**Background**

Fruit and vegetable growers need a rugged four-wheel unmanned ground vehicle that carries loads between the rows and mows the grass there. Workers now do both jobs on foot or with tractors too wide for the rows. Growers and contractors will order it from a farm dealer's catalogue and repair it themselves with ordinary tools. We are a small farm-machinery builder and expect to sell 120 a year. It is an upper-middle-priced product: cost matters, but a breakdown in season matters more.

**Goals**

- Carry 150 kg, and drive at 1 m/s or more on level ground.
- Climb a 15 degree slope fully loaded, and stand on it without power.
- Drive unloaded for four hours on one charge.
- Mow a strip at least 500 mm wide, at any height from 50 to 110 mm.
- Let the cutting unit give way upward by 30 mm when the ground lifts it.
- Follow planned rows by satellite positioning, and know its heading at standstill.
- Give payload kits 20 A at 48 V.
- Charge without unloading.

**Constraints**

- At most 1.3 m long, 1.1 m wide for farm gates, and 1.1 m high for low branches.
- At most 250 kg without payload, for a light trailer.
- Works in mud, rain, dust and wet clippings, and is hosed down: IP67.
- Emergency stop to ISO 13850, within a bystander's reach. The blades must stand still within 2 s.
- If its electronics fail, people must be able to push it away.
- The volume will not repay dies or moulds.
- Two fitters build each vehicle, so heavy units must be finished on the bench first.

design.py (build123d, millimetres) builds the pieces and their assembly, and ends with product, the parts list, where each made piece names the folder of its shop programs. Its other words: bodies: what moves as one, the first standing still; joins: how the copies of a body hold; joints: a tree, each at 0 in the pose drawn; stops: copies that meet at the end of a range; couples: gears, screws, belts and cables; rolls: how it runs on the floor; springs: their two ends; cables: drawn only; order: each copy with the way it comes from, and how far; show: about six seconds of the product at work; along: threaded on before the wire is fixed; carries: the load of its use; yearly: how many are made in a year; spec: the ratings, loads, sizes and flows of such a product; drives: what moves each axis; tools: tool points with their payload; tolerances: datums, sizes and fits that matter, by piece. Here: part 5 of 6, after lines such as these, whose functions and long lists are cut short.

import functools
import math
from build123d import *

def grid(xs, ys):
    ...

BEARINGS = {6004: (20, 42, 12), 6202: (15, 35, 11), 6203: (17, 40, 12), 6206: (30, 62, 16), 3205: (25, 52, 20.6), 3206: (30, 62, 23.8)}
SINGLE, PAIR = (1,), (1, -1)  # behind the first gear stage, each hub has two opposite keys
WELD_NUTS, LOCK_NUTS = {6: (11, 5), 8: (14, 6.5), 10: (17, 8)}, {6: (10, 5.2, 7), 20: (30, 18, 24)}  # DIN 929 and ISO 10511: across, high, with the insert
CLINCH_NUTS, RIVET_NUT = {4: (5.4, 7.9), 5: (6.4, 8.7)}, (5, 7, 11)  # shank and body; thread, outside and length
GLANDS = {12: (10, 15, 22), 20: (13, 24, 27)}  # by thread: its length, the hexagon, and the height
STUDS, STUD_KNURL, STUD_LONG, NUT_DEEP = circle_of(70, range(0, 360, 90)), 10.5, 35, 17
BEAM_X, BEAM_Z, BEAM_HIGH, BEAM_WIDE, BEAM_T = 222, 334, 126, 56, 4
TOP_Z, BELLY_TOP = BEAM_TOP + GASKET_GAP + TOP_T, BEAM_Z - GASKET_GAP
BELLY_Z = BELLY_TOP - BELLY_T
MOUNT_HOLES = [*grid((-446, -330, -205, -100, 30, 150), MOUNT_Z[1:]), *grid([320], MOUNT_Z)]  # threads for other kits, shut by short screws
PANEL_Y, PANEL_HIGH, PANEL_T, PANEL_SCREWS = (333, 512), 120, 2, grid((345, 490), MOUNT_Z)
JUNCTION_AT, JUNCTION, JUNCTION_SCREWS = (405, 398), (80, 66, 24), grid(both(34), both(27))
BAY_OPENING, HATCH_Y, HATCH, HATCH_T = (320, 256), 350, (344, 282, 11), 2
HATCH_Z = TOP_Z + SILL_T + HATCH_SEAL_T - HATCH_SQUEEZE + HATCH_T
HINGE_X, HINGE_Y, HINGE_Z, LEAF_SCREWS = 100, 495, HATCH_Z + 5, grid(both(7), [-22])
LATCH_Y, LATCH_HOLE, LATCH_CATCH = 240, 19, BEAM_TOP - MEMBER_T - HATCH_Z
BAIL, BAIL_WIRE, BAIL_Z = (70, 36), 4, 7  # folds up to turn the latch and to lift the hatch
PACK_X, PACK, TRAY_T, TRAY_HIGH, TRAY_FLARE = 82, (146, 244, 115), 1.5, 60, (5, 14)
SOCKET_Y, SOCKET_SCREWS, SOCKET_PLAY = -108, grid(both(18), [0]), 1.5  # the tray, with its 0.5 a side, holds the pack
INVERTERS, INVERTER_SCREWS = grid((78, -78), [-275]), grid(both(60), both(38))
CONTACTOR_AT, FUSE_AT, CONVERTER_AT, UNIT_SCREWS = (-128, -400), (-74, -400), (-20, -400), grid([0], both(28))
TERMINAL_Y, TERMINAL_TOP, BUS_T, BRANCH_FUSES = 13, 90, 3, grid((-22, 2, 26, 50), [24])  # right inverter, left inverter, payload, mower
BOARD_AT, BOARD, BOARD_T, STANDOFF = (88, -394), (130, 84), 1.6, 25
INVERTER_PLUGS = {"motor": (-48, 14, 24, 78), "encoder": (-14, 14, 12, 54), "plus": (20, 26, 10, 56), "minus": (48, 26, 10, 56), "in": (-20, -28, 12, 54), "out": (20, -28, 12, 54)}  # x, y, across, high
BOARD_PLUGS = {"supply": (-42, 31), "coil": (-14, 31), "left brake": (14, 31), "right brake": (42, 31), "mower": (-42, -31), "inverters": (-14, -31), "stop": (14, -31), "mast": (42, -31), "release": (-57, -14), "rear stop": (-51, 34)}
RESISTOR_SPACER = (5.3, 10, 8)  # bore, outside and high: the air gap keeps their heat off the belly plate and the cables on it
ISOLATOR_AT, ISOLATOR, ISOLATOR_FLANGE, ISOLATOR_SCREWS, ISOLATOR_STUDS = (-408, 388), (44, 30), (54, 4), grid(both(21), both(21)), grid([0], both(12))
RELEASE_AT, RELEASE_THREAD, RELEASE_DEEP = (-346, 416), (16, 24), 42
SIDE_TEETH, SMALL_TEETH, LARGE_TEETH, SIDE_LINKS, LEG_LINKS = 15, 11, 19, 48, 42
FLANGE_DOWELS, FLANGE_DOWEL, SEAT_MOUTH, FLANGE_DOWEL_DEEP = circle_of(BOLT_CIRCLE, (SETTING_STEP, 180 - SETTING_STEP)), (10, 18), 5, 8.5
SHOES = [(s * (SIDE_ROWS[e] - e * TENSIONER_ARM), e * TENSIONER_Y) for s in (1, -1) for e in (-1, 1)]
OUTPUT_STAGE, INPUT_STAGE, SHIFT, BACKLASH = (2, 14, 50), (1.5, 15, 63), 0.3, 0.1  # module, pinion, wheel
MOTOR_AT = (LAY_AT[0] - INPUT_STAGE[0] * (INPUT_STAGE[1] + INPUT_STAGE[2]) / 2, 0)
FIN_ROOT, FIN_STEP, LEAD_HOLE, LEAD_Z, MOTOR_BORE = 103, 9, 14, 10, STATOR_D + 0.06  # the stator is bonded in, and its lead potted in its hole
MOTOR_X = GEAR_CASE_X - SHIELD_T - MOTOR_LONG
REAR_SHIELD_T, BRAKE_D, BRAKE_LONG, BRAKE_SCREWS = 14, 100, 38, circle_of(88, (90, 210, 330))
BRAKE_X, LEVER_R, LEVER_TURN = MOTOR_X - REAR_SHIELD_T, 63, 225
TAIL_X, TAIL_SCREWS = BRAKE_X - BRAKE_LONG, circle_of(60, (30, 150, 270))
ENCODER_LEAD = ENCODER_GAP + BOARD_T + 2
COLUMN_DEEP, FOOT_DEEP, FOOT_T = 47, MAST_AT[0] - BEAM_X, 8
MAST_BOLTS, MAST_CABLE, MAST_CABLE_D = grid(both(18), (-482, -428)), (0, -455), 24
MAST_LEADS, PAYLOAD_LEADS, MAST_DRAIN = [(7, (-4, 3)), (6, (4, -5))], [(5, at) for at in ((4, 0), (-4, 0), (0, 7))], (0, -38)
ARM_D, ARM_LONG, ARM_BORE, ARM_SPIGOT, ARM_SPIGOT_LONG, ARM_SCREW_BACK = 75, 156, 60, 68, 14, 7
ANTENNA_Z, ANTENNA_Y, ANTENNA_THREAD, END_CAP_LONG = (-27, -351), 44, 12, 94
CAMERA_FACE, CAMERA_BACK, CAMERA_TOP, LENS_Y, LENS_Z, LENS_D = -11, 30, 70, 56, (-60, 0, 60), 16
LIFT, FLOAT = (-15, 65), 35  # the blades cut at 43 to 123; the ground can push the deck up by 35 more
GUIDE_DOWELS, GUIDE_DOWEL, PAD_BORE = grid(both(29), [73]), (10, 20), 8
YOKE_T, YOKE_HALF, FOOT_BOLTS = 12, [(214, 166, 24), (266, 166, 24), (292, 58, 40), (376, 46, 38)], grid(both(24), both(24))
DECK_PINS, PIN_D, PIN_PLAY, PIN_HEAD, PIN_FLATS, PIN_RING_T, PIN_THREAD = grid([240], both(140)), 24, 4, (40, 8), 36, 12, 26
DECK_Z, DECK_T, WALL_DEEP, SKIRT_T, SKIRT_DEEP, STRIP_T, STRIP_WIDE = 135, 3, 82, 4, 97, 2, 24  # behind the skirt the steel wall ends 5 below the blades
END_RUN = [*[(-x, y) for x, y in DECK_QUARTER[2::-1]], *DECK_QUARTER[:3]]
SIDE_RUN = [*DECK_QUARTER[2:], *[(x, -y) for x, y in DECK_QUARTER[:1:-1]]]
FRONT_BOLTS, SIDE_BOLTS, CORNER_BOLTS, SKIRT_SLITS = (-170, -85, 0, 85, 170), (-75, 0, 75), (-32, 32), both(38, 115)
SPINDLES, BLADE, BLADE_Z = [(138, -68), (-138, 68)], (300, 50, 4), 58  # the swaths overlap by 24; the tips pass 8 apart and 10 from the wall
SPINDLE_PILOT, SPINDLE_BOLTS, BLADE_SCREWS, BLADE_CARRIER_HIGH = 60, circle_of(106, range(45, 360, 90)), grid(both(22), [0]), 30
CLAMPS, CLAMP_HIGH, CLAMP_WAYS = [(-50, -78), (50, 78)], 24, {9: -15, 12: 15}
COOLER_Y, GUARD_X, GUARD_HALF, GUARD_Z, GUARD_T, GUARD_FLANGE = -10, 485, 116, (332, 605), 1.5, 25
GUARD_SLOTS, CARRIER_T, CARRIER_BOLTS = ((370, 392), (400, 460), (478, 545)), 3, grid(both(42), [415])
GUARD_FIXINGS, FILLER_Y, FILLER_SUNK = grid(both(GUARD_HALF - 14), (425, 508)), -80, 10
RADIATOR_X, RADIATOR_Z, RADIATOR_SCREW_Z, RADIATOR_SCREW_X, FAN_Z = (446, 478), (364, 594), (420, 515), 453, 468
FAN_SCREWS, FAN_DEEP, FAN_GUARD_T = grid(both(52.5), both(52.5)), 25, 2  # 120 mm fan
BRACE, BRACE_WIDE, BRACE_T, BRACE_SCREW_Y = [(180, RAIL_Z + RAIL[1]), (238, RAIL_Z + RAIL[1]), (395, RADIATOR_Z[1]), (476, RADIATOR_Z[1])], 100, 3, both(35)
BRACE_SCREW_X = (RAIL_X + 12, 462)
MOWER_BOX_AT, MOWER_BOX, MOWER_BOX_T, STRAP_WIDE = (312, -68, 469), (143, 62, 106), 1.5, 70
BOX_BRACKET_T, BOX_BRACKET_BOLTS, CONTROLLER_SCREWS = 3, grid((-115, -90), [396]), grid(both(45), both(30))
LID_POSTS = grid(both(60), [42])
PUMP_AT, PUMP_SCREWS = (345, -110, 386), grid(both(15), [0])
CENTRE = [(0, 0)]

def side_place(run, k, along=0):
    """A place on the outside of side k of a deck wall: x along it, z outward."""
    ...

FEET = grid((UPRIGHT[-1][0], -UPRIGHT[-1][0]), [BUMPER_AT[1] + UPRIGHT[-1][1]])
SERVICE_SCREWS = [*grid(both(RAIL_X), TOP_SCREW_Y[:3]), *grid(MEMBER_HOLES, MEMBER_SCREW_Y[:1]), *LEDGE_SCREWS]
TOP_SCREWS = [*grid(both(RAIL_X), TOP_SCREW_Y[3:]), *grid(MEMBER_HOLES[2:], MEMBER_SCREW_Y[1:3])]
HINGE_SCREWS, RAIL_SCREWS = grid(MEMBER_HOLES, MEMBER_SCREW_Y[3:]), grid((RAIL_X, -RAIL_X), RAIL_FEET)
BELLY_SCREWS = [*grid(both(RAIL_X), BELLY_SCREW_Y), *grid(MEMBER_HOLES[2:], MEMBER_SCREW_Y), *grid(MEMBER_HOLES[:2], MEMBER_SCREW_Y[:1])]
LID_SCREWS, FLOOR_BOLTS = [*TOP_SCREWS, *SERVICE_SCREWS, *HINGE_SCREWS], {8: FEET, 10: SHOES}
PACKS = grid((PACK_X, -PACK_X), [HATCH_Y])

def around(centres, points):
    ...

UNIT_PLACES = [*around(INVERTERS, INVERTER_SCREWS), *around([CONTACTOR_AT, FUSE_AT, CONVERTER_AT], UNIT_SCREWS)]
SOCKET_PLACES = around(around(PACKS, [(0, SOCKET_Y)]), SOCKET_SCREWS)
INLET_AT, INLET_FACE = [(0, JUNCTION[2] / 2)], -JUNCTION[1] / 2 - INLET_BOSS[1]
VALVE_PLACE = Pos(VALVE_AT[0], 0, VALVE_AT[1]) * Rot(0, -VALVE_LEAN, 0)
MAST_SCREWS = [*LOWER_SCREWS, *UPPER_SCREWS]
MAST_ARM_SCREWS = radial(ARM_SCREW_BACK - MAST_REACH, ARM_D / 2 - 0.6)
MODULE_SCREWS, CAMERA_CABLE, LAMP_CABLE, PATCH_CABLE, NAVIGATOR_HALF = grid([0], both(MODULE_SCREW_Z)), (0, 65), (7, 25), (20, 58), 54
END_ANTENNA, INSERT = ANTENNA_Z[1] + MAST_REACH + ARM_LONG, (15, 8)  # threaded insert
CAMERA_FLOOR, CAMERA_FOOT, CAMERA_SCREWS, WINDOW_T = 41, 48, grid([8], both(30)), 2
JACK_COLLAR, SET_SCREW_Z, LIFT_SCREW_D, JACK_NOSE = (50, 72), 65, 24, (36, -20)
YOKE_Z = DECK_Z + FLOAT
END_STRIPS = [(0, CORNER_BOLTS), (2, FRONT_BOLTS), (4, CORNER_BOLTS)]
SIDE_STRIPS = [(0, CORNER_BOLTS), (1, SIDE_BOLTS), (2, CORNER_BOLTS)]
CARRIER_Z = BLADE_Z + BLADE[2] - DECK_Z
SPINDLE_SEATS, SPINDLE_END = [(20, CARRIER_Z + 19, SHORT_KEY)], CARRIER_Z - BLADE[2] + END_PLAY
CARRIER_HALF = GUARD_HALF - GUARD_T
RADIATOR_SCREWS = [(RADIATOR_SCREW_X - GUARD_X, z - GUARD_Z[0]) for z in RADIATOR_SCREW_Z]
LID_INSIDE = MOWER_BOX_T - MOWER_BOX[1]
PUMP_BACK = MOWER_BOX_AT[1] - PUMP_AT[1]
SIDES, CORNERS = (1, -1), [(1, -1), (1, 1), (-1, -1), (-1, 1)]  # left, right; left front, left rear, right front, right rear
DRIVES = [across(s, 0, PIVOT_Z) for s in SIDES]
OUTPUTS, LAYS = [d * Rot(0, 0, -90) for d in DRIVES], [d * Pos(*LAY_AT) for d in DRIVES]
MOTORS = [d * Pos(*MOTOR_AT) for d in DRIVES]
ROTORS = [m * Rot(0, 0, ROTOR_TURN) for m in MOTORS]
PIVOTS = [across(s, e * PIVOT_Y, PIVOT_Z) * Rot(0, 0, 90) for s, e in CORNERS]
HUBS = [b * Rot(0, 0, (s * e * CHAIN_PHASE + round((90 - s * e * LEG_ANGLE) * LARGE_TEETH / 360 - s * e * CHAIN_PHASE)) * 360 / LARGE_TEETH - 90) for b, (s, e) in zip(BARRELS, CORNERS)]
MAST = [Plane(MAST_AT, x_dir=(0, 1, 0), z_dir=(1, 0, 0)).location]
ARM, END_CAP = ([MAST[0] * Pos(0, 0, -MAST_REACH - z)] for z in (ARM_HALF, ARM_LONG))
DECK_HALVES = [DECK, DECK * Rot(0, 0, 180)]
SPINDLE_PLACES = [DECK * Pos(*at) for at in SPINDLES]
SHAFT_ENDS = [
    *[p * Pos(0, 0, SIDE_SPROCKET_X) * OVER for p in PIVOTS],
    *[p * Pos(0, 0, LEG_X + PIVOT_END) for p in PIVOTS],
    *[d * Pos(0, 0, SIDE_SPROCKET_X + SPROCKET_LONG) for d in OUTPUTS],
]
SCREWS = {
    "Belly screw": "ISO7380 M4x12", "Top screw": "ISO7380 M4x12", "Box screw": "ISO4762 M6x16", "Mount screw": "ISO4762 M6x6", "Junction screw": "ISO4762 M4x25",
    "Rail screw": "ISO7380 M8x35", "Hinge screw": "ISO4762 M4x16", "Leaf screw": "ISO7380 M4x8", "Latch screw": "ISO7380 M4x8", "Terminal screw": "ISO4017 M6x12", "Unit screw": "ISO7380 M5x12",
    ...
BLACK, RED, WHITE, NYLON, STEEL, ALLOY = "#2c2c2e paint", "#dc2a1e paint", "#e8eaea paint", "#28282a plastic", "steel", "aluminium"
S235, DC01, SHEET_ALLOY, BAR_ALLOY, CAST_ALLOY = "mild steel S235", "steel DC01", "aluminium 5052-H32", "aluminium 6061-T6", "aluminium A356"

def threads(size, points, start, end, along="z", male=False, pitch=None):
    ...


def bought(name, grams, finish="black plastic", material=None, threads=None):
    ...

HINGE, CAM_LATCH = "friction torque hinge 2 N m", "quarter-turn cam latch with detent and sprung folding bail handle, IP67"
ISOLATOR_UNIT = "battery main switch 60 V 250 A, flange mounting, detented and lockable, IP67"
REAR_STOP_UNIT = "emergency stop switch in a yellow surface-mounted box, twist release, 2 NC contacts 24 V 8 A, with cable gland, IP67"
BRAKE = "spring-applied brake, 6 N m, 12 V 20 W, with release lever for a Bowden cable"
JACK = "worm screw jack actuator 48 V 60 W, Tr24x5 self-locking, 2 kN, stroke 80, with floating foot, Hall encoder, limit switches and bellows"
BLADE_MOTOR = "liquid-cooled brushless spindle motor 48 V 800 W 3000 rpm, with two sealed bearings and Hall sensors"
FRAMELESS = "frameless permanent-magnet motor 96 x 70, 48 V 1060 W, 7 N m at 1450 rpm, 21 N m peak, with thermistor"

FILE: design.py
CONTROLLER_HALF = MOWER_BOX[2] / 2 - MOWER_BOX_T
RADIATOR_HALF, RADIATOR_TOP, RADIATOR_BACK = CARRIER_HALF - CARRIER_T, RADIATOR_Z[1] - GUARD_Z[0], RADIATOR_X[0] - GUARD_X
BOUGHT = {
    **{name: {"bought": size, "finish": "stainless steel"} for name, size in SCREWS.items()},
    **{name: {"bought": SCREWS[name], "finish": "black zinc steel"} for name in ("Mount screw", "Flange bolt", "Long flange bolt", "Top screw", "Bumper side bolt", "Radiator screw", "Guard screw", "Cap screw", "Shelf bolt", "Strap screw", "Guide bolt", "Column bolt", "Collar screw", "Panel screw", "Isolator screw", "Pin bolt")},
    "Cover screw": bought("self-sealing button head screw M4x12 with an O-ring under its head", 1.5, "black zinc steel", STEEL, threads(4, CENTRE, 0, -12, male=True)),
    **{f"{n} {ring} ring": bought("sealed {}ball bearing {}-2RS {}x{}x{}".format("double-row angular contact " * (n < 6000), n, *BEARINGS[n]), round(share * grams), STEEL, STEEL)
       for n, grams in zip(BEARINGS, (69, 45, 65, 200, 180, 290)) for ring, share in (("inner", 0.35), ("outer", 0.65))},
    "Bearing spring": {**bought("slotted disc spring for preloading a 6202 ball bearing, 34.6 x 22.4 x 0.5, 1.2 high when free", 2, "blackened steel", "spring steel"), "flexible": True},
    **{f"{name} key": bought(f"parallel key DIN 6885 A {size}", grams, STEEL, STEEL) for name, size, grams in (
        ("Motor", "5x5x16", 3), ("Layshaft", "6x6x16", 4), ("Blade", "6x6x16", 4), ("Gear", "8x7x25", 10), ("Drive", "8x7x36", 15), ("Pivot", "8x7x28", 12), ("Hub", "8x7x36", 15))},
    **{name: {"bought": "ISO2338 5x12"} for name in ("Gearbox dowel", "Leg dowel")},
    **{name: {"bought": "ISO2338 {}x{}".format(*sizes)} for name, sizes in (("Flange dowel", FLANGE_DOWEL), ("Guide dowel", GUIDE_DOWEL))},
    "Axle nut": {"bought": "ISO10511 M20x1.5", "finish": "black zinc steel"},
    "Wheel nut": bought("closed flat-seat wheel nut M10x1.25 with a captive conical spring washer of 23", 26, "black zinc steel", STEEL, threads(10, CENTRE, 0, NUT_DEEP, pitch=1.25)),
    "Wheel stud": bought(f"knurled press-in wheel stud M10x1.25 x {STUD_LONG}, class 10.9", 28, "zinc steel", STEEL, threads(10, CENTRE, -9, -STUD_LONG, male=True, pitch=1.25)),
    "Blade washer": bought("washer DIN 440 for M8, 9 x 28 x 3", 13, "zinc steel", STEEL),
    **{name: bought(f"hexagon weld nut DIN 929 M{size}", grams, STEEL, S235, threads(size, CENTRE, 0, WELD_NUTS[size][1])) for name, size, grams in (("Weld nut", 8, 6), ("Small weld nut", 6, 3), ("Large weld nut", 10, 10))},
    "Lock nut": {"bought": "ISO7040 M6"},
    "Small gasket stop": bought("round spacer 4.3 x 8 x 4", 1, "stainless steel", "stainless steel 303"),
    "Large gasket stop": bought("round spacer 8.4 x 16 x 4", 5, "stainless steel", "stainless steel 303"),
    "Pin gasket stop": bought("round spacer 10.5 x 18 x 4", 5, "stainless steel", "stainless steel 303"),
    "Edge trim": bought("U-section edge trim for 4 mm sheet, cut to length", 15, "black rubber", "rubber EPDM"),
    "Hatch seal": bought("self-adhesive hollow D-section seal 9 x 6, cut to length", 30, "black rubber", "rubber EPDM"),
    "Leaf nut": {"bought": "CLINCH M4"},
    "Guard nut": {"bought": "CLINCH M5"},
    "Resistor nut": {"bought": "CLINCH M5"},
    "Resistor spacer": bought("round spacer {} x {} x {}".format(*RESISTOR_SPACER), 4, "stainless steel", "stainless steel 303"),
    "Rivet nut": bought("knurled rivet nut M5 with flush head, for a 7 mm hole", 2, "zinc steel", STEEL, threads(5, CENTRE, 0, RIVET_NUT[2])),
    "Payload grommet": bought("sealing grommet for a 24 mm hole and three cables of 5 mm", 3, "black rubber", "rubber EPDM"),
    "Mast grommet": bought("sealing grommet for a 24 mm hole and cables of 7 and 6 mm", 7, "black rubber", "rubber EPDM"),
    "Fan guard": bought("finger guard for a 120 mm fan", 25, "black plastic", "PA6"),
    "Standoff": {"bought": f"STANDOFF M3x{STANDOFF}"},
    **{name: bought(f"cable gland M{size}x1.5 for cables of {leads} mm, IP68", grams, material="PA6", threads=threads(size, CENTRE, 0, -GLANDS[size][0], male=True, pitch=1.5))
       for name, size, leads, grams in (("Gland", 20, "10 to 14", 12), ("Small gland", 12, "3.5 to 7", 5))},
    "Gland nut": {"bought": "ISO4035 M20x1.5"},
    "Small gland nut": {"bought": "ISO4035 M12x1.5"},
    "Release handle": bought("turn-to-lock T-handle for two Bowden cables, with a positively opening NC switch 24 V 2 A, sealed, M16x1.5", 130, "black plastic", STEEL, threads(RELEASE_THREAD[0], CENTRE, 0, -RELEASE_THREAD[1], male=True, pitch=1.5)),
    "Release nut": {"bought": "ISO4035 M16x1.5"},
    "Vent": bought("membrane pressure vent M12x1.5, IP68", 4, material="PA6", threads=threads(12, CENTRE, 0, -10, male=True, pitch=1.5)),
    "Vent nut": {"bought": "ISO4035 M12x1.5"},
    **{name: bought(f"hexagon socket screw plug DIN 906 M{size}x{pitch}", grams, "black zinc steel", STEEL, threads(size, CENTRE, 0, -8, male=True, pitch=pitch)) for name, size, pitch, grams in (("Gear plug", 10, 1, 4), ("Leg plug", 16, 1.5, 10))},
    "Encoder magnet": bought("diametric encoder magnet 6 x 2.5 in a brass carrier with a 6 mm pin", 3, "brass", "brass"),
    "Hub seal": bought("double-lip radial shaft seal 45x60x7", 16, "black rubber", "rubber NBR"),
    "Side chain": bought(f"X-ring sealed roller chain 520, 36 kN, {SIDE_LINKS} links", 720, "blackened steel", STEEL),
    "Leg chain": bought(f"X-ring sealed roller chain 520, 36 kN, {LEG_LINKS} links", 630, "blackened steel", STEEL),
    "Side tensioner": bought("floating chain tensioner for 5/8 inch chain, open on one side: two ribbed polyethylene shoes drawn together on a ratchet spine, 25 mm take-up each", 60, "white plastic", "HDPE"),
    "Tyre": bought("tubeless knobby tyre 16x6-8", 4300, "#2e2d2b rubber", "rubber NR"),
    "Valve": bought("snap-in tyre valve TR412", 8, "black rubber", "rubber EPDM"),
    "Stator": bought(FRAMELESS, 2900, "copper", STEEL),
    "Rotor": bought(FRAMELESS, 1050, STEEL, STEEL),
    "Brake body": bought(BRAKE, 1400, "zinc steel", STEEL, threads(3, TAIL_SCREWS, BRAKE_LONG, BRAKE_LONG - 10)),
    "Brake disc": bought(BRAKE, 150, "blackened steel", STEEL),
    "Battery": bought("smart lithium battery pack 48 V 18 Ah, 120 A peak, takes 18 A back, IP67, for use in parallel: with protection, two-way switch that closes within 1 V of the bus, charge port, 80 A fuse, thermistor and CAN", 7000, "#4a4d52 plastic"),
    "Battery socket": bought("floating blind-mate battery socket 60 V, two poles of 120 A, a charge pin of 25 A and four signal pins, IP67", 90, "#e0b020 plastic", "PA6-GF30", threads(5, SOCKET_SCREWS, 0, 12)),
    "Inverter": bought("four-quadrant traction inverter 48 V, phase current 40 A rated and 120 A peak, supply current limited to 65 A, brake chopper 58 V 15 A, CAN, run and torque-off inputs, IP67", 950, ALLOY, ALLOY, threads(5, INVERTER_SCREWS, 0, 11)),
    "Braking resistor": bought("aluminium-housed braking resistor 4.7 ohm 500 W with thermal switch 150 C, IP67", 1100, "black anodised aluminium", ALLOY),
    "Isolator": bought(ISOLATOR_UNIT, 190, material="PA6-GF30"),
    "Isolator knob": bought(ISOLATOR_UNIT, 20, material="PA6-GF30"),
    "Charge inlet": bought("capped charge socket 60 V 25 A with pilot contact, on a short lead with M12x1.5 gland, IP67", 20, material="PA6", threads=threads(12, CENTRE, 0, -8, male=True, pitch=1.5)),
    "Contactor": bought("DC contactor 48 V 200 A, coil 12 V 7 W, with precharge resistor", 450, threads=[*threads(5, UNIT_SCREWS, 0, 11), *threads(6, [(0, TERMINAL_Y)], TERMINAL_TOP, TERMINAL_TOP - 11)]),
    "Fuse block": bought("four-way terminal fuse block with insulating caps, fuses 60 A, 60 A, 30 A and 50 A, 58 V", 220, "#b02018 plastic", "copper"),
    "Main fuse": bought("covered fuse holder with MEGA fuse 150 A 58 V and a 10 A tap fuse", 110, threads=threads(5, UNIT_SCREWS, 0, 11)),
    "Converter": bought("DC-DC converter 48 V to 12 V 15 A, fused, IP67", 320, ALLOY, ALLOY, threads(5, UNIT_SCREWS, 0, 11)),
    "Junction box": bought("die-cast junction box with payload and charge terminals 48 V, IP67", 170, BLACK, ALLOY, threads(12, INLET_AT, INLET_FACE, INLET_FACE + 10, "y", pitch=1.5)),
    "Rail plug": bought("soft push-in tube plug 40x20", 4, material="TPE"),
    "Post plug": bought("soft push-in tube plug 35", 4, material="TPE"),
    "Hinge base": bought(HINGE, 30, BLACK, "zinc"),
    "Hinge leaf": bought(HINGE, 20, BLACK, "zinc"),
    "Latch body": bought(CAM_LATCH, 25, BLACK, "zinc", threads(LATCH_HOLE, CENTRE, 0, -18, male=True, pitch=1)),
    "Latch knob": bought(CAM_LATCH, 18, BLACK, "zinc", threads(4, CENTRE, LATCH_CATCH - 2.8, LATCH_CATCH + 8)),
    "Latch bail": bought(CAM_LATCH, 19, BLACK, "stainless steel 304"),
    "Latch cam": bought("ramped latch cam 32 mm for a 7 mm square", 12, "zinc steel", STEEL),
    "Latch washer": {"bought": "ISO7089 M4"},
    "Battery buffer": bought("conical rubber buffer 30 x 32, 55 Shore A", 15, "black rubber", "rubber EPDM"),
    "Latch nut": bought("panel nut M19x1", 7, "zinc steel", STEEL, threads(LATCH_HOLE, CENTRE, 0, 5, pitch=1)),
    "Stop button": bought("emergency stop switch 16 mm, twist release, 2 NC contacts 24 V 8 A, IP67", 25, "#e02418 plastic", threads=threads(16, CENTRE, 0, -10, male=True, pitch=1)),
    "Button nut": bought("panel nut M16x1", 2, material="PA6", threads=threads(16, CENTRE, 0, 5, pitch=1)),
    "Stop box": bought(REAR_STOP_UNIT, 110, "#e8b818 plastic", "PA6-GF30"),
    "Stop head": bought(REAR_STOP_UNIT, 25, "#e02418 plastic", "PA6-GF30"),
    "Stop grommet": bought("sealing grommet for a 24 mm hole and a cable of 4 mm", 7, "black rubber", "rubber EPDM"),
    "Radio": bought("potted 4G and 2.4 GHz radio module 12 V 5 W, with audio amplifier and thermal adhesive pad", 70, ALLOY, ALLOY),
    "Speaker": bought("waterproof speaker 8 ohm 3 W with adhesive gasket", 30),
    "Navigator": bought("RTK navigation controller with inertial unit, 12 V 8 W, sealed", 260, ALLOY, ALLOY, threads(4, MODULE_SCREWS, ARM_BORE / 2, 18, "y")),
    "Antenna": bought("helical dual-band GNSS antenna with M12x1 stud", 45, "#1c1d20 plastic", threads=threads(ANTENNA_THREAD, CENTRE, 0, -12, male=True, pitch=1)),
    "Antenna insert": bought("knurled press-in insert M12x1 for plastics, 15 x 8", 4, "brass", "brass", threads(ANTENNA_THREAD, CENTRE, 0, INSERT[1], pitch=1)),
    "Patch antenna": bought("self-adhesive 4G and 2.4 GHz patch antenna", 30, "#f2f0ea plastic", "ASA"),
    "Camera": bought("sealed stereo and colour camera module 12 V 3 W", 90, "#55595c plastic", ALLOY, threads(3, CAMERA_SCREWS, CAMERA_TOP, CAMERA_TOP - 11, "y")),
    "Light bar": bought("self-adhesive LED light bar 12 V 2 W", 6, "#f2e000 plastic", "PC"),
    "Jack": bought(JACK, 2900, BLACK, ALLOY, [t for s in SIDES for t in threads(6, [(0, SET_SCREW_Z)], s * 25, s * 17.5, "y")]),
    "Jack screw": bought(JACK, 1000, "blackened steel", STEEL),
    "Bellows": bought(JACK, 60, "black rubber", "rubber CR"),
    "Grease nipple": bought("grease nipple DIN 71412 M8x1 with red dust cap", 5, "#e0402a plastic", STEEL, threads(8, CENTRE, 0, -4, male=True, pitch=1)),
    "Guide bush": bought("dry-running plain bush 35 x 39 x 30", 10, "#3a3a3c plastic", "PA6-GF30"),
    "Wiper": bought("press-in rod wiper 35x45x7", 8, "black rubber", "rubber NBR"),
    "Pin ring": bought("rubber buffer ring 24 x 40 x 12, 45 Shore A", 11, "black rubber", "rubber NR"),
    "Blade motor": bought(BLADE_MOTOR, 2900, BLACK, ALLOY, threads(6, SPINDLE_BOLTS, 0, 10)),
    "Blade rotor": bought(BLADE_MOTOR, 1100, STEEL, STEEL, threads(8, CENTRE, SPINDLE_END, CARRIER_Z + 30)),
    "Hose clamp": bought("twin hose clamp DIN 3015-3 for 9 and 12 mm", 30, "#1f4a36 plastic", "PP"),
    "Radiator": bought("coolant radiator 210 x 230 with header tank", 1300, "#18181a paint", ALLOY, [
        *(t for s in SIDES for t in threads(5, RADIATOR_SCREWS, s * RADIATOR_HALF, s * (RADIATOR_HALF - 12), "y")),
        *threads(5, grid([BRACE_SCREW_X[1] - GUARD_X], BRACE_SCREW_Y), RADIATOR_TOP, RADIATOR_TOP - 12),
        *threads(16, [(sum(RADIATOR_X) / 2 - GUARD_X, FILLER_Y)], RADIATOR_TOP - FILLER_SUNK, RADIATOR_TOP - 20, pitch=1.5),
        *threads(4, around([(0, FAN_Z - GUARD_Z[0])], FAN_SCREWS), RADIATOR_BACK, RADIATOR_BACK + 10, "x")]),
    "Radiator cap": bought("radiator filler cap M16x1.5 with relief valve", 30, "zinc steel", STEEL, threads(16, CENTRE, 0, -8, male=True, pitch=1.5)),
    "Blade brake": bought("potted resistor brake for two brushless motors: six normally closed relays of 30 A, coils 12 V 4 W in all, and six resistors of 0.5 ohm", 380, BLACK, ALLOY),
    "Fan": bought("fan 120 x 25, 12 V 6 W, IP68", 190),
    "Mower controller": bought("mower controller 48 V: two brushless channels of 40 A, two lift channels of 5 A, 12 V outputs, supply current limited to 45 A, CAN and enable input, potted, with strain-relieved leads", 800, ALLOY, ALLOY, [
        *threads(5, CONTROLLER_SCREWS, 0, -12, "y"), *threads(3, LID_POSTS, LID_INSIDE, LID_INSIDE + 9, "y"), *(t for s in SIDES for t in threads(4, [(0, -MOWER_BOX[1] / 2)], s * CONTROLLER_HALF, s * (CONTROLLER_HALF - 10)))]),
    "Pump": bought("brushless coolant pump 12 V 10 W", 180, "#4a4636 plastic", threads=[*threads(5, PUMP_SCREWS, PUMP_BACK, PUMP_BACK - 12, "y"), *threads(10, CENTRE, 22, 12, "x", pitch=1)]),
    "Pump tee": bought("brass tee M10x1 with bleed plug", 60, "brass", "brass", [*threads(10, CENTRE, 0, -8, "x", True, 1), *threads(10, CENTRE, 22, 13, "x", pitch=1)]),
    "Pump pipe": bought("stainless elbow hose tail M10x1", 25, "stainless steel", "stainless steel 304", threads(10, CENTRE, 0, -8, "x", True, 1)),
}


def of(name, k=0, each=1):
    """The copies of a piece that belong to unit k, which has each of them."""
    return [f"{name}-{k * each + i + 1}" for i in range(each)]


def one(name, k=0):
    return f"{name}-{k + 1}"


def rings(number, k):
    return [one(f"{number} inner ring", k), one(f"{number} outer ring", k)]


def put(copies, way=None, travel=60, **more):
    return {"put": [copies] if isinstance(copies, str) else list(copies), **({"from": [round(v, 4) for v in way], "travel": travel} if way else {}), **more}


def group(name, *steps):
    return {"group": name, "steps": list(steps)}


def out_of(place):
    return tuple(Plane(place).z_dir)


UP, DOWN, LEFT, RIGHT, FORE, AFT = (0, 0, 1), (0, 0, -1), (1, 0, 0), (-1, 0, 0), (0, -1, 0), (0, 1, 0)
SIDE_NAMES, CORNER_NAMES = ("left", "right"), ("left front", "left rear", "right front", "right rear")
BODIES, JOINS, JOINTS, COUPLES, ORDER = {"frame": []}, [], [], [], []


def spinning(name, copies, at, axis=LEFT, on="frame"):
    BODIES[name] = copies
    JOINTS.append({"name": name, "type": "hinge", "on": on, "moves": name, "at": list(at), "axis": list(axis)})


def joined(how, first, *others):
    JOINS.extend([first, other, how] for other in others)


def sealed(first, *others):
    joined("glue", first, *others)


def keyed(copies, place):
    """The steps for a pair of keys."""
    return [put(copy, Plane(place).x_dir * s, 20) for copy, s in zip(copies, PAIR)]


# Frame: MAG fillet and butt welds, tight all round at the ends, seats and nuts, and ground flush under the gaskets
for k, beam_copy in enumerate(("Left beam-1", "Right beam-1")):
    joined("weld", beam_copy, *of("Cross member", 0, 4), "Cover ledge-1", *of("End plate", 0, 2), one("Drive plate", k), one("Shelf pad", k), *of("Leg seat", k, 2))
    joined("weld", one("Drive plate", k), "Cross member-2", "Cross member-3")
    joined("weld", one("End plate", k), one("Cross member", 3 * k))
    joined("press", one("Cross member", k + 1), one("Edge trim", k))
joined("weld", "Cross member-2", "Cover ledge-1")
RIGHT_NUTS = [*(f"Weld nut-{n}" for n in (6, 8, 12, 13, 14)), *of("Large weld nut", 1, 2)]
LEFT_NUTS = [*(nut for nut in of("Weld nut", 0, 14) if nut not in RIGHT_NUTS), *of("Small weld nut", 0, 2), *of("Large weld nut", 0, 2)]
joined("weld", "Left beam-1", *LEFT_NUTS)
joined("weld", "Right beam-1", *RIGHT_NUTS)
joined("press", "Left beam-1", "Payload grommet-1", "Mast grommet-1")
sealed("Left beam-1", "Junction panel-1", "Mast-1")
sealed("Junction panel-1", "Junction box-1")
sealed("Right beam-1", "Side panel-1")
sealed("Side panel-1", "Stop post-1")
sealed("Stop box-1", "Stop head-1")
joined("press", "Stop grommet-1", "Right beam-1", "Side panel-1", "Stop post-1")
joined("weld", "Belly plate-1", *of("Battery tray", 0, 2))
joined("press", "Belly plate-1", *of("Standoff", 0, 4), *of("Resistor nut", 0, 4))
ORDER += [
    put("Left beam-1"), put(LEFT_NUTS, RIGHT), put("Drive plate-1", RIGHT), put(of("Cross member", 0, 4), RIGHT, 340), put("Cover ledge-1", UP, 20),
    group("right side", put("Right beam-1"), put(RIGHT_NUTS, LEFT), put("Drive plate-2", LEFT)), put("@right side", RIGHT),
    put("End plate-1", FORE), put("End plate-2", AFT), put([*of("Leg seat", 0, 2), "Shelf pad-1"], LEFT), put([*of("Leg seat", 1, 2), "Shelf pad-2"], RIGHT), put("Payload grommet-1", RIGHT, 20),
    put("End box-1", FORE), put(of("Box screw", 0, 4), path=[[0, 45, 0], [0, 0, 120]]), put("End box-2", AFT), put(of("Box screw", 1, 4), path=[[0, -45, 0], [0, 0, 120]]),
]
ORDER += [put(one("Side tensioner", k), path=[[0, e * 18, 0], [0, 0, -4], [0, e * 132, 0], [-s * 100, 0, 0], [0, 0, 130]]) for k, (s, e) in enumerate(CORNERS)]
ORDER += [put("Edge trim-1", FORE, 20), put("Edge trim-2", AFT, 20), *[put(of("Mount screw", k, len(MOUNT_HOLES)), (s, 0, 0), 20) for k, s in enumerate(SIDES)]]
ORDER += [put("Junction panel-1", LEFT, 20), put("Side panel-1", RIGHT, 20), put(of("Panel screw", 0, 4), LEFT, 15), put(of("Panel screw", 2, 2), RIGHT, 15)]

# Drives. Bearings are pressed onto their shafts by the inner ring, and then slide into their seats.
for k, (s, side) in enumerate(zip(SIDES, SIDE_NAMES)):
    out, back = (s, 0, 0), (-s, 0, 0)
    shaft, lay, output = one("Motor shaft", k), one("Layshaft", k), one("Output shaft", k)
    small, (rotor_key, brake_key), spacers = [rings(6004, 3 * k + i) for i in range(3)], of("Motor key", k, 2), of("Spacer", k, 2)
    lay_keys, gear_keys, drive_keys = (of(f"{name} key", k, 2) for name in ("Layshaft", "Gear", "Drive"))
    spinning(f"{side} rotor", [shaft, one("Rotor", k), rotor_key, brake_key, rings(6203, k)[0], rings(6202, k)[0], one("Brake disc", k), one("Encoder magnet", k)], MOTORS[k].position)
    spinning(f"{side} layshaft", [lay, one("Input gear", k), *lay_keys, small[1][0], small[2][0]], LAYS[k].position)
    spinning(f"{side} output", [output, one("Output gear", k), *gear_keys, *drive_keys, *spacers, small[0][0], rings(3205, k)[0], one("Drive sprocket", k), one("End washer", 8 + k), one("End screw", 8 + k)], DRIVES[k].position)
    joined("press", shaft, one("Rotor", k), rotor_key, brake_key, rings(6203, k)[0], rings(6202, k)[0])
    joined("glue", shaft, one("Encoder magnet", k))
    joined("glue", one("Motor case", k), one("Stator", k))
    joined("press", lay, *lay_keys, small[1][0], small[2][0])
    joined("press", output, *gear_keys, *drive_keys, small[0][0], rings(3205, k)[0])
    joined("press", one("Gear case", k), *of("Gearbox dowel", k, 2))
    sealed(one("Gear case", k), one("Gear cover", k))
    COUPLES += [
        {"follows": f"{side} layshaft", "drive": f"{side} output", "ratio": -OUTPUT_STAGE[2] / OUTPUT_STAGE[1], "between": [lay, one("Output gear", k)]},
        {"follows": f"{side} rotor", "drive": f"{side} layshaft", "ratio": -INPUT_STAGE[2] / INPUT_STAGE[1], "between": [shaft, one("Input gear", k)]},
    ]
    ORDER += [
        group(f"{side} armature", put(shaft), put(rings(6203, k), back, 200), put(rotor_key, Plane(ROTORS[k]).x_dir, 20), put(one("Rotor", k), back, 200), put(rings(6202, k), back, 80), put(one("Encoder magnet", k), back, 10)),
        group(f"{side} encoder", put(one("Encoder cap", k)), put(one("Encoder board", k), out, 20), put(of("Encoder screw", k, 2), out, 20)),
        group(f"{side} motor",
              put(one("Motor case", k)), put(one("Stator", k), out, 130), put(one("Rear shield", k), back, 20), put(of("Shield screw", 2 + k, 4), back, 25), put(one("Bearing spring", k), out, 130),
              put(f"@{side} armature", out, 200), put(one("Front shield", k), out, 70), put(of("Shield screw", k, 4), out, 25), put(brake_key, Plane(ROTORS[k]).x_dir, 70),
              put([one("Brake body", k), one("Brake disc", k)], back, 60), put(of("Brake screw", k, 3), back, 55)),
        group(f"{side} cluster", put(lay), *keyed(lay_keys, LAYS[k]), put(one("Input gear", k), back, 50), put(small[1], back, 20), put(small[2], out, 20)),
        group(f"{side} main shaft", put(output), put(small[0], back, 20), *keyed(gear_keys, OUTPUTS[k]), put(one("Output gear", k), out, 100), put(spacers[0], out, 80), put(rings(3205, k), out, 70)),
        group(f"{side} gears", put(f"@{side} cluster"), put(f"@{side} main shaft", Plane(DRIVES[k]).x_dir, 60)),
        group(f"{side} drive",
              put(one("Gear case", k)), put(f"@{side} motor", back, 50), put(of("Motor bolt", k, 4), out, 90), put(f"@{side} gears", out, 80), put(of("Gearbox dowel", k, 2), out, 20),
              put(one("Gear cover", k), out, 70), put(of("Gearbox screw", k, 2), out, 30), put(spacers[1], out, 50), *keyed(drive_keys, OUTPUTS[k]),
              put(one("Drive sprocket", k), out, 45), put(one("End washer", 8 + k), out, 20), put(one("End screw", 8 + k), out, 25), put(one("Gear plug", k), UP, 20)),
        put(f"@{side} drive", path=[[-s * 54.5, 0, 0], [0, 0, 150]]), *[put(of("Gearbox bolt", k, 4)[i::2], path=[[-s * 95, 0, 0], [0, 0, way]]) for i, way in enumerate((-40, 40))],
        put(f"@{side} encoder", path=[[-s * 8, 0, 0], [0, 0, 120]]), put(of("Tail screw", k, 3), back, 24),
    ]

# Legs and wheels. A leg's angle is set in steps by bolting it to other holes of its seat; it is no joint here
for k, ((s, e), corner) in enumerate(zip(CORNERS, CORNER_NAMES)):
    out, back, side = (s, 0, 0), (-s, 0, 0), SIDE_NAMES[k // 2]
    case, cover, pivot, axle, tyre = one("Leg case", k), one("Leg cover", k), one("Pivot shaft", k), one("Hub shaft", k), one("Tyre", k)
    inner, outer, hub_rings = rings(3205, 2 + k), rings(3205, 6 + k), [rings(3206, k), rings(6206, k)]
    pivot_keys, hub_keys, spacers = of("Pivot key", k, 4), of("Hub key", k, 4), of("Spacer", 2 + k, 2)
    side_sprocket, leg_sprocket = one("Side sprocket", k), one("Small sprocket", k)
    ends = [*[(one("End washer", 4 * i + k), one("End screw", 4 * i + k)) for i in range(2)], (one("Hub washer", k), one("End screw", len(SHAFT_ENDS) + k))]
    spinning(f"{corner} pivot", [pivot, *pivot_keys, inner[0], outer[0], *spacers, side_sprocket, leg_sprocket, *ends[0], *ends[1]], PIVOTS[k].position)
    spinning(f"{corner} wheel", [axle, *hub_keys, hub_rings[0][0], hub_rings[1][0], *ends[2], *of("Wheel stud", k, 4), *of("Wheel nut", k, 4), *[one(name, k) for name in ("Wheel sprocket", "Hub", "Axle washer", "Axle nut", "Outer rim", "Inner rim", "Rim disc", "Valve", "Tyre")]], HUBS[k].position)
    joined("press", pivot, *pivot_keys, inner[0], outer[0])
    joined("press", axle, *hub_keys, hub_rings[0][0], hub_rings[1][0])
    joined("press", case, *of("Leg dowel", k, 2), *of("Flange dowel", k, 2))
    joined("glue", case, hub_rings[1][1])  # retaining compound: the 6206 locates the wheel, and the 3206 floats
    joined("press", one("Hub", k), *of("Wheel stud", k, 4))
    sealed(one("Hub", k), one("Axle washer", k))
    joined("press", one("Seal carrier", k), one("Hub seal", k))
    sealed(case, cover, one("Pivot cap", k), one("Seal carrier", k))
    sealed(cover, one("Leg seat", k))
    joined("weld", one("Outer rim", k), one("Inner rim", k), one("Rim disc", k))  # each with one tight seam all round
    joined("snap", one("Valve", k), one("Outer rim", k))
    joined("press", tyre, one("Outer rim", k), one("Inner rim", k))
    leg_couple, side_couple = [(f"{corner} pivot", leg_sprocket), (f"{corner} wheel", one("Wheel sprocket", k))], [(f"{side} output", one("Drive sprocket", k // 2)), (f"{corner} pivot", side_sprocket)]
    for pair, chain in ((leg_couple, "Leg chain"), (side_couple, "Side chain")):
        (follows, a), (drive, b) = pair[::-e]
        COUPLES.append({"follows": follows, "drive": drive, "between": [a, b], "belt": one(chain, k)})
    ORDER += [
        group(f"{corner} axle", put(axle), put(hub_rings[0], back, 70), put(hub_rings[1], out, 90), *keyed(hub_keys[:2], HUBS[k])),
        group(f"{corner} carrier", put(one("Seal carrier", k)), put(one("Hub seal", k), out, 20)),
        group(f"{corner} hub", put(one("Hub", k)), put(of("Wheel stud", k, 4), back, 40)),
        group(f"{corner} spindle", put(pivot), put(inner, out, 80), put(spacers[0], out, 70), *keyed(pivot_keys[2:], PIVOTS[k]), put(leg_sprocket, out, 60), put(spacers[1], out, 30),
              put(outer, out, 30), put(ends[1][0], out, 20), put(ends[1][1], out, 25)),
        group(f"{corner} leg",
              put(case), put(f"@{corner} axle", out, 130), *keyed(hub_keys[2:], HUBS[k]), put(f"@{corner} carrier", out, 85), put(of("Carrier screw", k, 4), out, 25),
              put(f"@{corner} hub", out, 80), put(one("Axle washer", k), out, 35), put(one("Axle nut", k), out, 30),
              put(one("Wheel sprocket", k), back, 60), put(ends[2][0], back, 20), put(ends[2][1], back, 25),
              put(one("Pivot cap", k), out, 20), put(of("Cap screw", k, 3), out, 15), put(f"@{corner} spindle", back, 70),
              put(one("Leg chain", k), in_place="threaded"), put(of("Chain leaf", k, 2), back, 40), put(of("Chain shoe", k, 2), back, 40), put(of("Leg dowel", k, 2), back, 20),
              put(cover, back, 100), put(of("Leg screw", k, 8), back, 25), put(of("Flange dowel", k, 2), back, 25), put(one("Leg plug", k), back, 15), *keyed(pivot_keys[:2], PIVOTS[k])),
        put(f"@{corner} leg", out, 80), put([*of("Flange bolt", k, 5), one("Long flange bolt", k)], out, 75),
        put(side_sprocket, path=[[-s * 45, 0, 0], [0, e * 28, 0], [0, 0, 150]]), put(ends[0][0], back, 20), put(ends[0][1], back, 25), put(one("Side chain", k), in_place="threaded"),
    ]
COUPLES.sort(key=lambda c: [" pivot", " output", " layshaft", " rotor", " wheel"].index(" " + c["follows"].split()[-1]) + 4 * ("rear" in c["follows"]))

# Electrics, lids and battery bay
joined("glue", "Hatch sill-1", "Top plate-1", "Hatch seal-1")
joined("press", "Hatch-1", *of("Leaf nut", 0, 4))
joined("press", "Rail-1", *of("Rivet nut", 0, 2))  # drawn unset, without the bulge behind the wall
for k in range(2):
    joined("press", one("Rail", k), one("Rail plug", k), one("Rail plug", 2 + k))
    BODIES[f"{SIDE_NAMES[k]} battery"] = [one("Battery", k)]
    JOINTS.append({"name": f"{SIDE_NAMES[k]} battery", "type": "slide", "on": "frame", "moves": f"{SIDE_NAMES[k]} battery", "at": [*PACKS[k], BELLY_TOP], "axis": list(UP), "range": [0, 150], "comes_out": True, "holds_by": "hand", "after": {"latch": 90, "hatch": 100}})
BODIES["hatch"] = ["Hatch-1", *of("Hinge leaf", 0, 2), *of("Leaf screw", 0, 4), *of("Leaf nut", 0, 4), *of("Battery buffer", 0, 4), "Latch body-1", "Latch nut-1"]
BODIES["latch"], BODIES["bail"], BODIES["main switch"] = ["Latch knob-1", "Latch cam-1", "Latch washer-1", "Latch screw-1"], ["Latch bail-1"], ["Isolator knob-1"]
joined("glue", "Hatch-1", *of("Battery buffer", 0, 4))
JOINTS += [
    {"name": "hatch", "type": "hinge", "on": "frame", "moves": "hatch", "at": [0, HINGE_Y, HINGE_Z], "axis": list(RIGHT), "range": [0, 100], "after": {"latch": 90}, "holds_by": ["Hinge base-1", "Hinge leaf-1"]},
    {"name": "latch", "type": "hinge", "on": "hatch", "moves": "latch", "at": [0, LATCH_Y, HATCH_Z], "axis": list(UP), "range": [0, 90], "holds_by": ["Latch body-1", "Latch knob-1"]},
    {"name": "bail", "type": "hinge", "on": "latch", "moves": "bail", "at": [0, LATCH_Y, HATCH_Z + BAIL_Z], "axis": list(LEFT), "range": [0, 90], "holds_by": ["Latch knob-1", "Latch bail-1"]},
    {"name": "main switch", "type": "hinge", "on": "frame", "moves": "main switch", "at": [-BEAM_X, *ISOLATOR_AT], "axis": list(RIGHT), "range": [0, 90], "holds_by": ["Isolator-1", "Isolator knob-1"]},
]
BELLY_STOPS = [*of("Small gasket stop", 0, len(BELLY_SCREWS)), *of("Large gasket stop", 0, len(FEET)), *of("Pin gasket stop", 0, len(SHOES))]
STOPS = [*of("Small gasket stop", 0, len(BELLY_SCREWS) + len(LID_SCREWS)), *of("Large gasket stop", 0, len(FEET) + len(RAIL_SCREWS))]
ORDER += [
    put(["Isolator-1", "Isolator knob-1"], RIGHT, 60), put(of("Isolator screw", 0, 4), RIGHT, 15), put("Release handle-1", RIGHT, 50), put("Release nut-1", path=[[60, 0, 0], [0, 0, 100]]),
    group("stop post", put("Stop post-1"), put(["Stop box-1", "Stop head-1"], RIGHT, 20), put(of("Stop box screw", 0, 2), RIGHT, 20)),
    put("@stop post", RIGHT, 60), put(of("Stop bolt", 0, 2), RIGHT, 25), put("Stop grommet-1", RIGHT, 20),
    group("belly", put("Belly plate-1"), put(of("Battery tray", 0, 2), UP), put(of("Standoff", 0, 4), DOWN, 30), put(of("Resistor nut", 0, 4), UP, 10), put("Belly gasket-1", UP, 80), put(BELLY_STOPS, UP, 20)),
    put("@belly", DOWN, 300), put(of("Belly screw", 0, len(BELLY_SCREWS)), DOWN, 20), put(of("Shoe pin", 0, 4), DOWN, 100),
    put(of("Inverter", 0, 2), path=[[0, -18, 0], [0, 0, 140]]), put(["Contactor-1", "Main fuse-1", "Converter-1", "Control board-1"], UP, 140),
    put(of("Board screw", 0, 4), UP, 140), put(of("Battery socket", 0, 2), path=[[0, 0, 10], [0, 30, 0], [0, 0, 130]]), put(of("Unit screw", 0, len(UNIT_PLACES) + len(SOCKET_PLACES)), DOWN, 20),
    put("Fuse block-1", UP), put("Terminal screw-1", UP), put(["Gland-1", *of("Small gland", 0, 2), "Vent-1"], DOWN, 30), put(["Gland nut-1", *of("Small gland nut", 0, 2), "Vent nut-1"], UP, 130),
    put(of("Resistor spacer", 0, 4), DOWN, 20), put(of("Braking resistor", 0, 2), DOWN, 20), put(of("Resistor screw", 0, 4), DOWN, 40),
    put("Junction box-1", LEFT, 30), put(of("Junction screw", 0, 4), LEFT, 35), put("Charge inlet-1", DOWN, 20),
    put(of("Battery", 0, 2), UP, 150), put("Top gasket-1", UP, 20), put([stop for stop in STOPS if stop not in BELLY_STOPS], UP, 20),
    group("hatch", put("Hatch-1"), put(of("Leaf nut", 0, 4), DOWN, 20), put(["Latch body-1", "Latch knob-1", "Latch bail-1"], UP, 40), put("Latch nut-1", DOWN, 30),
          put(of("Battery buffer", 0, 4), DOWN, 30), put(["Hinge base-1", "Hinge leaf-1"], UP, 30), put(["Hinge base-2", "Hinge leaf-2"], UP, 30), put(of("Leaf screw", 0, 4), UP, 15)),
    group("lid", put("Top plate-1"), put("Hatch sill-1", UP, 20), put("Hatch seal-1", UP, 20), put("@hatch", UP, 50),
          put("Latch cam-1", DOWN, 20), put("Latch washer-1", DOWN, 20), put("Latch screw-1", DOWN, 20)),
    put("@lid", path=[[0, 14, 0], [0, 0, 70]]), put(of("Top screw", 0, len(TOP_SCREWS)), UP, 20), put(of("Hinge screw", 0, 4), UP, 35), put(of("Rail foot", 0, 6), UP, 20),
    put(of("Rail", 0, 2), UP, 20), put(of("Rivet nut", 0, 2), UP, 20), put(of("Rail screw", 0, 6), UP, 60), put(of("Rail plug", 0, 2), FORE, 20), put(of("Rail plug", 1, 2), AFT, 20),
]

# Bumper: MAG welds round the notches
for k, upright in enumerate(("Left upright-1", "Right upright-1")):
    joined("weld", upright, "Bumper hoop-1", one("Bumper stub", k), one("Foot sleeve", k))
    joined("weld", one("Bumper stub", k), one("Side sleeve", k))
ORDER += [
    group("bumper", put("Bumper hoop-1"), put("Left upright-1", RIGHT, 40), put("Right upright-1", LEFT, 40), put(of("Bumper stub", 0, 2), AFT, 20), put(of("Side sleeve", 0, 2), AFT, 30), put(of("Foot sleeve", 0, 2), AFT, 30)),
    put("@bumper", path=[[0, 0, -4], [0, -180, 0]]), put("Bumper side bolt-1", LEFT, 55), put("Bumper side bolt-2", RIGHT, 55), put(of("Bumper foot bolt", 0, 2), DOWN, 45),
]

# Mast. A drain lies at its foot. Sealing cord lies under its screwed covers and in their seam, and sealant round the lenses; neither is drawn
joined("glue", "Mast-1", "Radio-1", *of("Speaker", 0, 2))
sealed("Mast-1", "Arm tube-1")
sealed("Arm tube-1", "End cap-1", "Camera housing-1", "Lamp housing-1")
joined("glue", "Camera housing-1", "Camera window-1", "Patch antenna-1")
joined("glue", "Lamp housing-1", "Light bar-1")
joined("press", "End cap-1", "Antenna insert-1")
ARM_WAYS = [out_of(MAST[0] * at) for at in MAST_ARM_SCREWS]
ORDER += [
    group("arm",
          put("Arm tube-1"), put("Navigator-1", LEFT, 160), put("Camera housing-1", UP), put(of("Housing screw", 0, 2), UP, 55), put("Camera-1", path=[[0, 4.5, 0], [0, 0, -4.5], [0, 55, 0]]), put(of("Camera screw", 0, 2), UP, 15),
          put("Camera window-1", FORE, 20), put("Patch antenna-1", UP, 20), put("Camera back-1", AFT, 20), put(of("Back screw", 0, 6), AFT, 15),
          put("Lamp housing-1", DOWN), put(of("Lamp screw", 0, 2), DOWN, 30), put("Light bar-1", FORE, 20),
          put("End cap-1", RIGHT, 30), *[put(one("Arm screw", 4 + i), way, 15) for i, way in enumerate(ARM_WAYS)], put("Antenna insert-1", UP, 20), put("Antenna-2", UP, 20)),
    group("mast",
          put("Mast-1"), put("Heat sink-1", RIGHT, 20), put(of("Sink screw", 0, 6), RIGHT, 15), *[put(one("Speaker", k), path=[[0, y, 0], [60, 0, 0]]) for k, y in enumerate((5, -5))], put("Radio-1", LEFT), put("Antenna saddle-1", UP, 20), put("Antenna-1", UP, 20),
          put("@arm", RIGHT, 30), *[put(one("Arm screw", i), way, 15) for i, way in enumerate(ARM_WAYS)], put(of("Collar screw", 0, 2), FORE, 15), put(of("Collar screw", 1, 2), AFT, 15)),
    put("@mast", UP, 160), put([*of("Mast bolt", 0, 4), "Mast grommet-1"], LEFT, 75), put(["Lower mast cover-1", "Upper mast cover-1"], LEFT, 20), put(of("Mast screw", 0, len(MAST_SCREWS)), LEFT, 25),
    group("elbow", put("Elbow cap-1"), put("Stop button-1", LEFT, 40), put("Button nut-1", RIGHT, 35)), put("@elbow", LEFT, 30), put(of("Elbow screw", 0, 4), LEFT, 25),
    put("Service cover-1", UP, 120), put(of("Cover screw", 0, len(SERVICE_SCREWS)), UP, 20),
]

# Mower: stitch welds on the deck; the channel is welded through to both ribs
DECK_FRAME = [c for name in ("Deck rib", "End wall", "Side wall", "Nose skid", "Side skid") for c in of(name, 0, 2)]
joined("weld", "Deck plate-1", "Spindle channel-1", *DECK_FRAME)
joined("weld", "Spindle channel-1", *of("Deck rib", 0, 2))
joined("press", "Side carrier-1", *of("Guard nut", 0, 4))
BODIES["lift"] = [c for name, count in (("Lift yoke", 2), ("Jack screw", 2), ("Hanger bolt", 8), ("Guide column", 2), ("Column bolt", 2)) for c in of(name, 0, count)]
BODIES["deck"] = ["Deck plate-1", "Spindle channel-1", *DECK_FRAME, *[c for name, count in (
    ("Deck pin", 4), ("Pin ring", 4), ("Pin bolt", 4), ("End skirt", 2), ("Side skirt", 2), ("Front strip", 2), ("Side strip", 2), ("Corner strip", 8), ("Skirt bolt", 32), ("Lock nut", 34),
    ("Blade motor", 2), ("Spindle screw", 8), ("Hose clamp", 2), ("Clamp screw", 2)) for c in of(name, 0, count)]]
JOINTS += [
    {"name": "deck lift", "type": "slide", "on": "frame", "moves": "lift", "at": [0, 0, YOKE_Z], "axis": list(UP), "range": list(LIFT)},
    # The deck also pitches and rolls on its pins; only its rise is a joint here
    {"name": "deck float", "type": "slide", "on": "lift", "moves": "deck", "at": [0, 0, DECK_Z], "axis": list(UP), "range": [0, FLOAT], "holds_by": "load"},
]
DECK_STEPS = [
    put("Deck plate-1"), put([*of("End wall", 0, 2), *of("Deck rib", 0, 2)], DOWN), put("Spindle channel-1", DOWN, 90), put(of("Side wall", 0, 2), DOWN, 90),
    put([*of("Nose skid", 0, 2), *of("Side skid", 0, 2)], DOWN, 100), put(of("End skirt", 0, 2), DOWN, 100), put(of("Side skirt", 0, 2), DOWN, 100),
]
bolt_count, corner_count = 0, 0
for run, strips, middle in ((END_RUN, END_STRIPS, "Front strip"), (SIDE_RUN, SIDE_STRIPS, "Side strip")):
    for k, half in enumerate(DECK_HALVES):
        for i, bolts in strips:
            way, is_corner = out_of(half * side_place(run, i)), bolts == CORNER_BOLTS
            row = range(bolt_count, bolt_count + len(bolts))
            DECK_STEPS += [
                put(one("Corner strip", corner_count) if is_corner else one(middle, k), way, 20), put([one("Skirt bolt", n) for n in row], way, 20), put([one("Lock nut", n) for n in row], [-v for v in way], 15)]
            bolt_count, corner_count = bolt_count + len(bolts), corner_count + is_corner
for k, (s, side) in enumerate(zip(SIDES, SIDE_NAMES)):
    spinning(f"{side} blade", [*of("Blade screw", k, 2), *[one(name, k) for name in ("Blade rotor", "Blade key", "Blade carrier", "Blade", "Blade washer", "Blade bolt")]], (*SPINDLES[k], DECK_Z), UP, "deck")
    joined("press", one("Blade rotor", k), one("Blade key", k))
    joined("press", one("Post", k), one("Post plug", k))
    joined("press", one("Guide block", k), *of("Guide bush", k, 2), *of("Wiper", k, 2), *of("Guide dowel", k, 2))
    joined("weld", one("Nose skid", k), one("End wall", k))
    DECK_STEPS += [
        put([one("Blade motor", k), one("Blade rotor", k)], UP, 90), put(of("Spindle screw", k, 4), DOWN, 20), put(one("Blade key", k), LEFT, 20), put(one("Blade carrier", k), DOWN),
        put(one("Blade", k), DOWN), put(of("Blade screw", k, 2), DOWN, 20), put(one("Blade washer", k), DOWN, 20), put(one("Blade bolt", k), DOWN, 40),
    ]
    ORDER += [
        group(f"{side} guide", put(one("Guide block", k)), *[put(one(name, 2 * k + i), way, 40) for name in ("Guide bush", "Wiper") for i, way in enumerate((UP, DOWN))], put(of("Guide dowel", k, 2), (-s, 0, 0), 20)),
        put(f"@{side} guide", (s, 0, 0)), put(of("Guide bolt", k, 4), (s, 0, 0), 70),
        put(one("Jack bracket", k), (s, 0, 0)), put(of("Shelf bolt", k, 4), (s, 0, 0), 20), put([one("Jack", k), one("Jack screw", k), one("Bellows", k)], (0, s, 0), 95), put(of("Jack bolt", k, 4), UP, 70),
        put(one("Post", k), UP, 90), put(one("Post screw", k), FORE, 15), put(one("Post screw", 2 + k), AFT, 15), put(one("Post plug", k), UP, 20), put(one("Grease nipple", k), LEFT, 15),
        group(f"{side} yoke", put(one("Lift yoke", k)), put(one("Guide column", k), UP, 20), put(one("Column bolt", k), DOWN, 40)), put(f"@{side} yoke", DOWN, 300),
    ]
PIN_STEPS = []
for k, (s, _) in enumerate(grid(SIDES, DECK_PINS)):
    joined("press", one("Deck pin", k), one("Pin ring", k))
    PIN_STEPS += [group(f"pin {k + 1}", put(one("Deck pin", k)), put(one("Pin ring", k), DOWN, 65)), put(f"@pin {k + 1}", path=[[0, 0, 50], [s * 250, 0, 0]])]
ORDER += [
    *[put(one("Hanger bolt", k), path=[[0, 0, 16.5], [0, math.copysign(50, y), 0], [s * 200, 0, 0]]) for k, (s, (_, y)) in enumerate(grid(SIDES, FOOT_BOLTS))],
    group("deck", *DECK_STEPS, put(of("Hose clamp", 0, 2), UP, 20), put(of("Clamp screw", 0, 2), UP, 45), put(of("Lock nut", 16, 2), DOWN, 15)), put("@deck", DOWN, 150),
    *PIN_STEPS, put(of("Pin bolt", 0, 4), DOWN, 40),
    group("mower box",
          put("Box bracket-1"), put(["Mower controller-1", "Pump-1"], FORE, 20), put("Blade brake-1", AFT, 30), put(of("Controller screw", 0, 6), AFT, 20), put("Pump tee-1", LEFT, 20), put("Pump pipe-1", LEFT, 20),
          put("Mower box-1", FORE, 70), put(of("Lid screw", 0, 2), FORE, 15), put("Box strap-1", FORE, 70), put("Strap screw-1", UP, 15), put("Strap screw-2", DOWN, 15)),
    put("@mower box", LEFT, 200), put(of("Bracket bolt", 0, 2), path=[[15, 0, 0], [0, 0, -90], [300, 0, 0]]),
    group("carrier", put("Side carrier-1"), put(of("Guard nut", 0, 2), AFT, 10), put(of("Guard nut", 1, 2), FORE, 10)), put("@carrier", LEFT, 90), put(of("Cooler bolt", 0, 2), LEFT, 20),
    group("radiator", put("Radiator-1"), put("Radiator cap-1", UP, 20), put("Fan-1", RIGHT, 20), put("Fan guard-1", RIGHT, 20), put(of("Fan screw", 0, 4), RIGHT, 40)), put("@radiator", LEFT, 70), put(of("Radiator screw", 0, 2), FORE, 15), put(of("Radiator screw", 1, 2), AFT, 15),
    put("Brace-1", UP, 140), put(of("Brace screw", 0, 4), UP, 15), put("Guard-1", LEFT, 30), put(of("Guard screw", 0, 2), FORE, 15), put(of("Guard screw", 1, 2), AFT, 15),
]
for k, ((s, e), corner) in enumerate(zip(CORNERS, CORNER_NAMES)):
    valve_way = out_of(HUBS[k] * VALVE_PLACE)
    ORDER += [
        group(f"{corner} wheel", put(one("Inner rim", k)), put(one("Outer rim", k), (s, 0, 0), 20), put(one("Rim disc", k), (s, 0, 0), 75), put(one("Valve", k), [-v for v in valve_way], 35), put(one("Tyre", k), (s, 0, 0), 170)),
        put(f"@{corner} wheel", (s, 0, 0), 130), put(of("Wheel nut", k, 4), (s, 0, 0), 80),
    ]


def lead(d, *runs, colour="black"):
    """A cable through its corners, bent at 3.3 diameters. Its first run lies on the frame, a second on the deck."""
    through = []
    for body, run in zip(("frame", "deck"), runs):
        if not run:
            continue
        spots = [Vector(p) for p in run]
        ways = [(b - a).normalized() for a, b in zip(spots, spots[1:])]
        marks = [(spots[0], ways[0])]
        for corner, before, after in zip(spots[1:], ways, ways[1:]):
            half = math.radians(before.get_angle(after)) / 2
            tangent, middle = 3.3 * d * math.tan(half), (after - before).normalized() * (3.3 * d * (1 / math.cos(half) - 1))
            marks += [(corner - before * tangent, before), (corner + middle, (before + after).normalized()), (corner + after * tangent, after)]
        marks.append((spots[-1], ways[-1]))
        through += [[body, [round(v, 2) for v in at], [round(v, 4) for v in way]] for k, (at, way) in enumerate(marks) if not k or (at - marks[k - 1][0]).length > 1]
    return {"d": d, "finish": f"{colour} rubber", "through": through}


def riser(at, z):
    """From a terminal straight up to z."""
    return [at, (*at[:2], z)]


def drop(at, z):
    return riser(at, z)[::-1]


def arch_over(first, last, z):
    return [*riser(first, z), *drop(last, z)]


def on_arm(x, y, z):
    return tuple((ARM[0] * Pos(x, y, z)).position)


def on_mast(x, y, z):
    return tuple((MAST[0] * Pos(x, y, z)).position)


def on_deck(k, x, y, z):
    return tuple((SPINDLE_PLACES[k] * Pos(x, y, z)).position)


PLUGS = {name: (BOARD_AT[0] + x, BOARD_AT[1] + y, BELLY_Z + STANDOFF + BOARD_T) for name, (x, y) in BOARD_PLUGS.items()}
LEFT_PLUGS, RIGHT_PLUGS = ({name: (x + u, y + v, BELLY_TOP + high) for name, (u, v, _, high) in INVERTER_PLUGS.items()} for x, y in INVERTERS)
FUSE_IN, FUSE_OUT = ((FUSE_AT[0], FUSE_AT[1] + y, BELLY_TOP + 38) for y in (24, -24))
MAINS_IN, BRANCH_Z = (CONTACTOR_AT[0], CONTACTOR_AT[1] - TERMINAL_Y, BELLY_TOP + TERMINAL_TOP - 5), BELLY_TOP + TERMINAL_TOP + 25
RIGHT_OUT, LEFT_OUT, PAYLOAD_OUT, MOWER_OUT = ((CONTACTOR_AT[0] + x, CONTACTOR_AT[1] + TERMINAL_Y + y, BRANCH_Z) for x, y in BRANCH_FUSES)
MOTOR_Y, LEAD_X, ENCODER_X, LUG = MOTOR_AT[0], MOTOR_X + LEAD_Z, ENCODER_LEAD - TAIL_X, LEVER_R / math.sqrt(2)
SOCKET_X, TOWER_Y, TOWER_Z = PACK_X - 20, HATCH_Y + SOCKET_Y - 29, BELLY_TOP + TRAY_T + 72
FLOOR_Y, FLOOR_Z, LEVEL_Y, LEVEL_Z = 155, BELLY_TOP + 5, -209, BELLY_TOP + 52  # under the motors, and over the inverters
SWITCH_IN, SWITCH_OUT = ((-BEAM_X + ISOLATOR[1] + 9, ISOLATOR_AT[0] + 5, ISOLATOR_AT[1] + z) for _, z in ISOLATOR_STUDS[::-1])
RELEASE_END, HOSE_Z, JACK_LEAD_Y = (RELEASE_DEEP - BEAM_X, *RELEASE_AT), YOKE_Z + YOKE_T + 8, 185
MAST_WAY, CLAMP_Z, CONTROLLER_Z = on_mast(*MAST_CABLE, -FOOT_DEEP), DECK_Z + CLAMP_HIGH / 2, MOWER_BOX_AT[2] + 14 - CONTROLLER_HALF
OUTLETS = {name: (x, y, CONTROLLER_Z) for name, x, y in (
    ("supply", 255, -85), ("left blade", 254, -99), ("right blade", 266, -97), ("left jack", 260, -73), ("right jack", 252, -73), ("fan", 269, -74), ("pump", 270, -84), ("brake", 269, -110))}


def beside(at, x=0, y=0, z=0):
    return (at[0] + x, at[1] + y, at[2] + z)


def lane(x, z=LEVEL_Z):
    """From the floor under the left motor up through the front bulkhead's middle window."""
    return [(x, -FLOOR_Y, FLOOR_Z), (x, LEVEL_Y, z)]


def pack_run(side, x, below):
    """From a battery socket through the middle windows and under both motors, 130 and more from the chains."""
    return [(side * SOCKET_X, TOWER_Y, TOWER_Z - below), (x, TOWER_Y, TOWER_Z - below), (x, FLOOR_Y, FLOOR_Z), *lane(x)]


def payload_run(k, z):
    """Beside the left pack, and through hole k of the grommet into the junction box."""
    y, below = PAYLOAD_LEADS[k][1]
    hole = (JUNCTION_AT[0] + y, JUNCTION_AT[1] - below)
    return [(164, TOWER_Y, z), (164, JUNCTION_AT[0] - 60, z), (180, *hole), (BEAM_X + PANEL_T + JUNCTION[2] - 3, *hole)]


def release_run(x, y):
    """A Bowden cable, from the front bulkhead over the right inverter to the handle."""
    end = beside(RELEASE_END, y=y)
    return [*lane(x + 4), (x, -240, LEVEL_Z), (x, end[1], LEVEL_Z), (-100, *end[1:]), end]
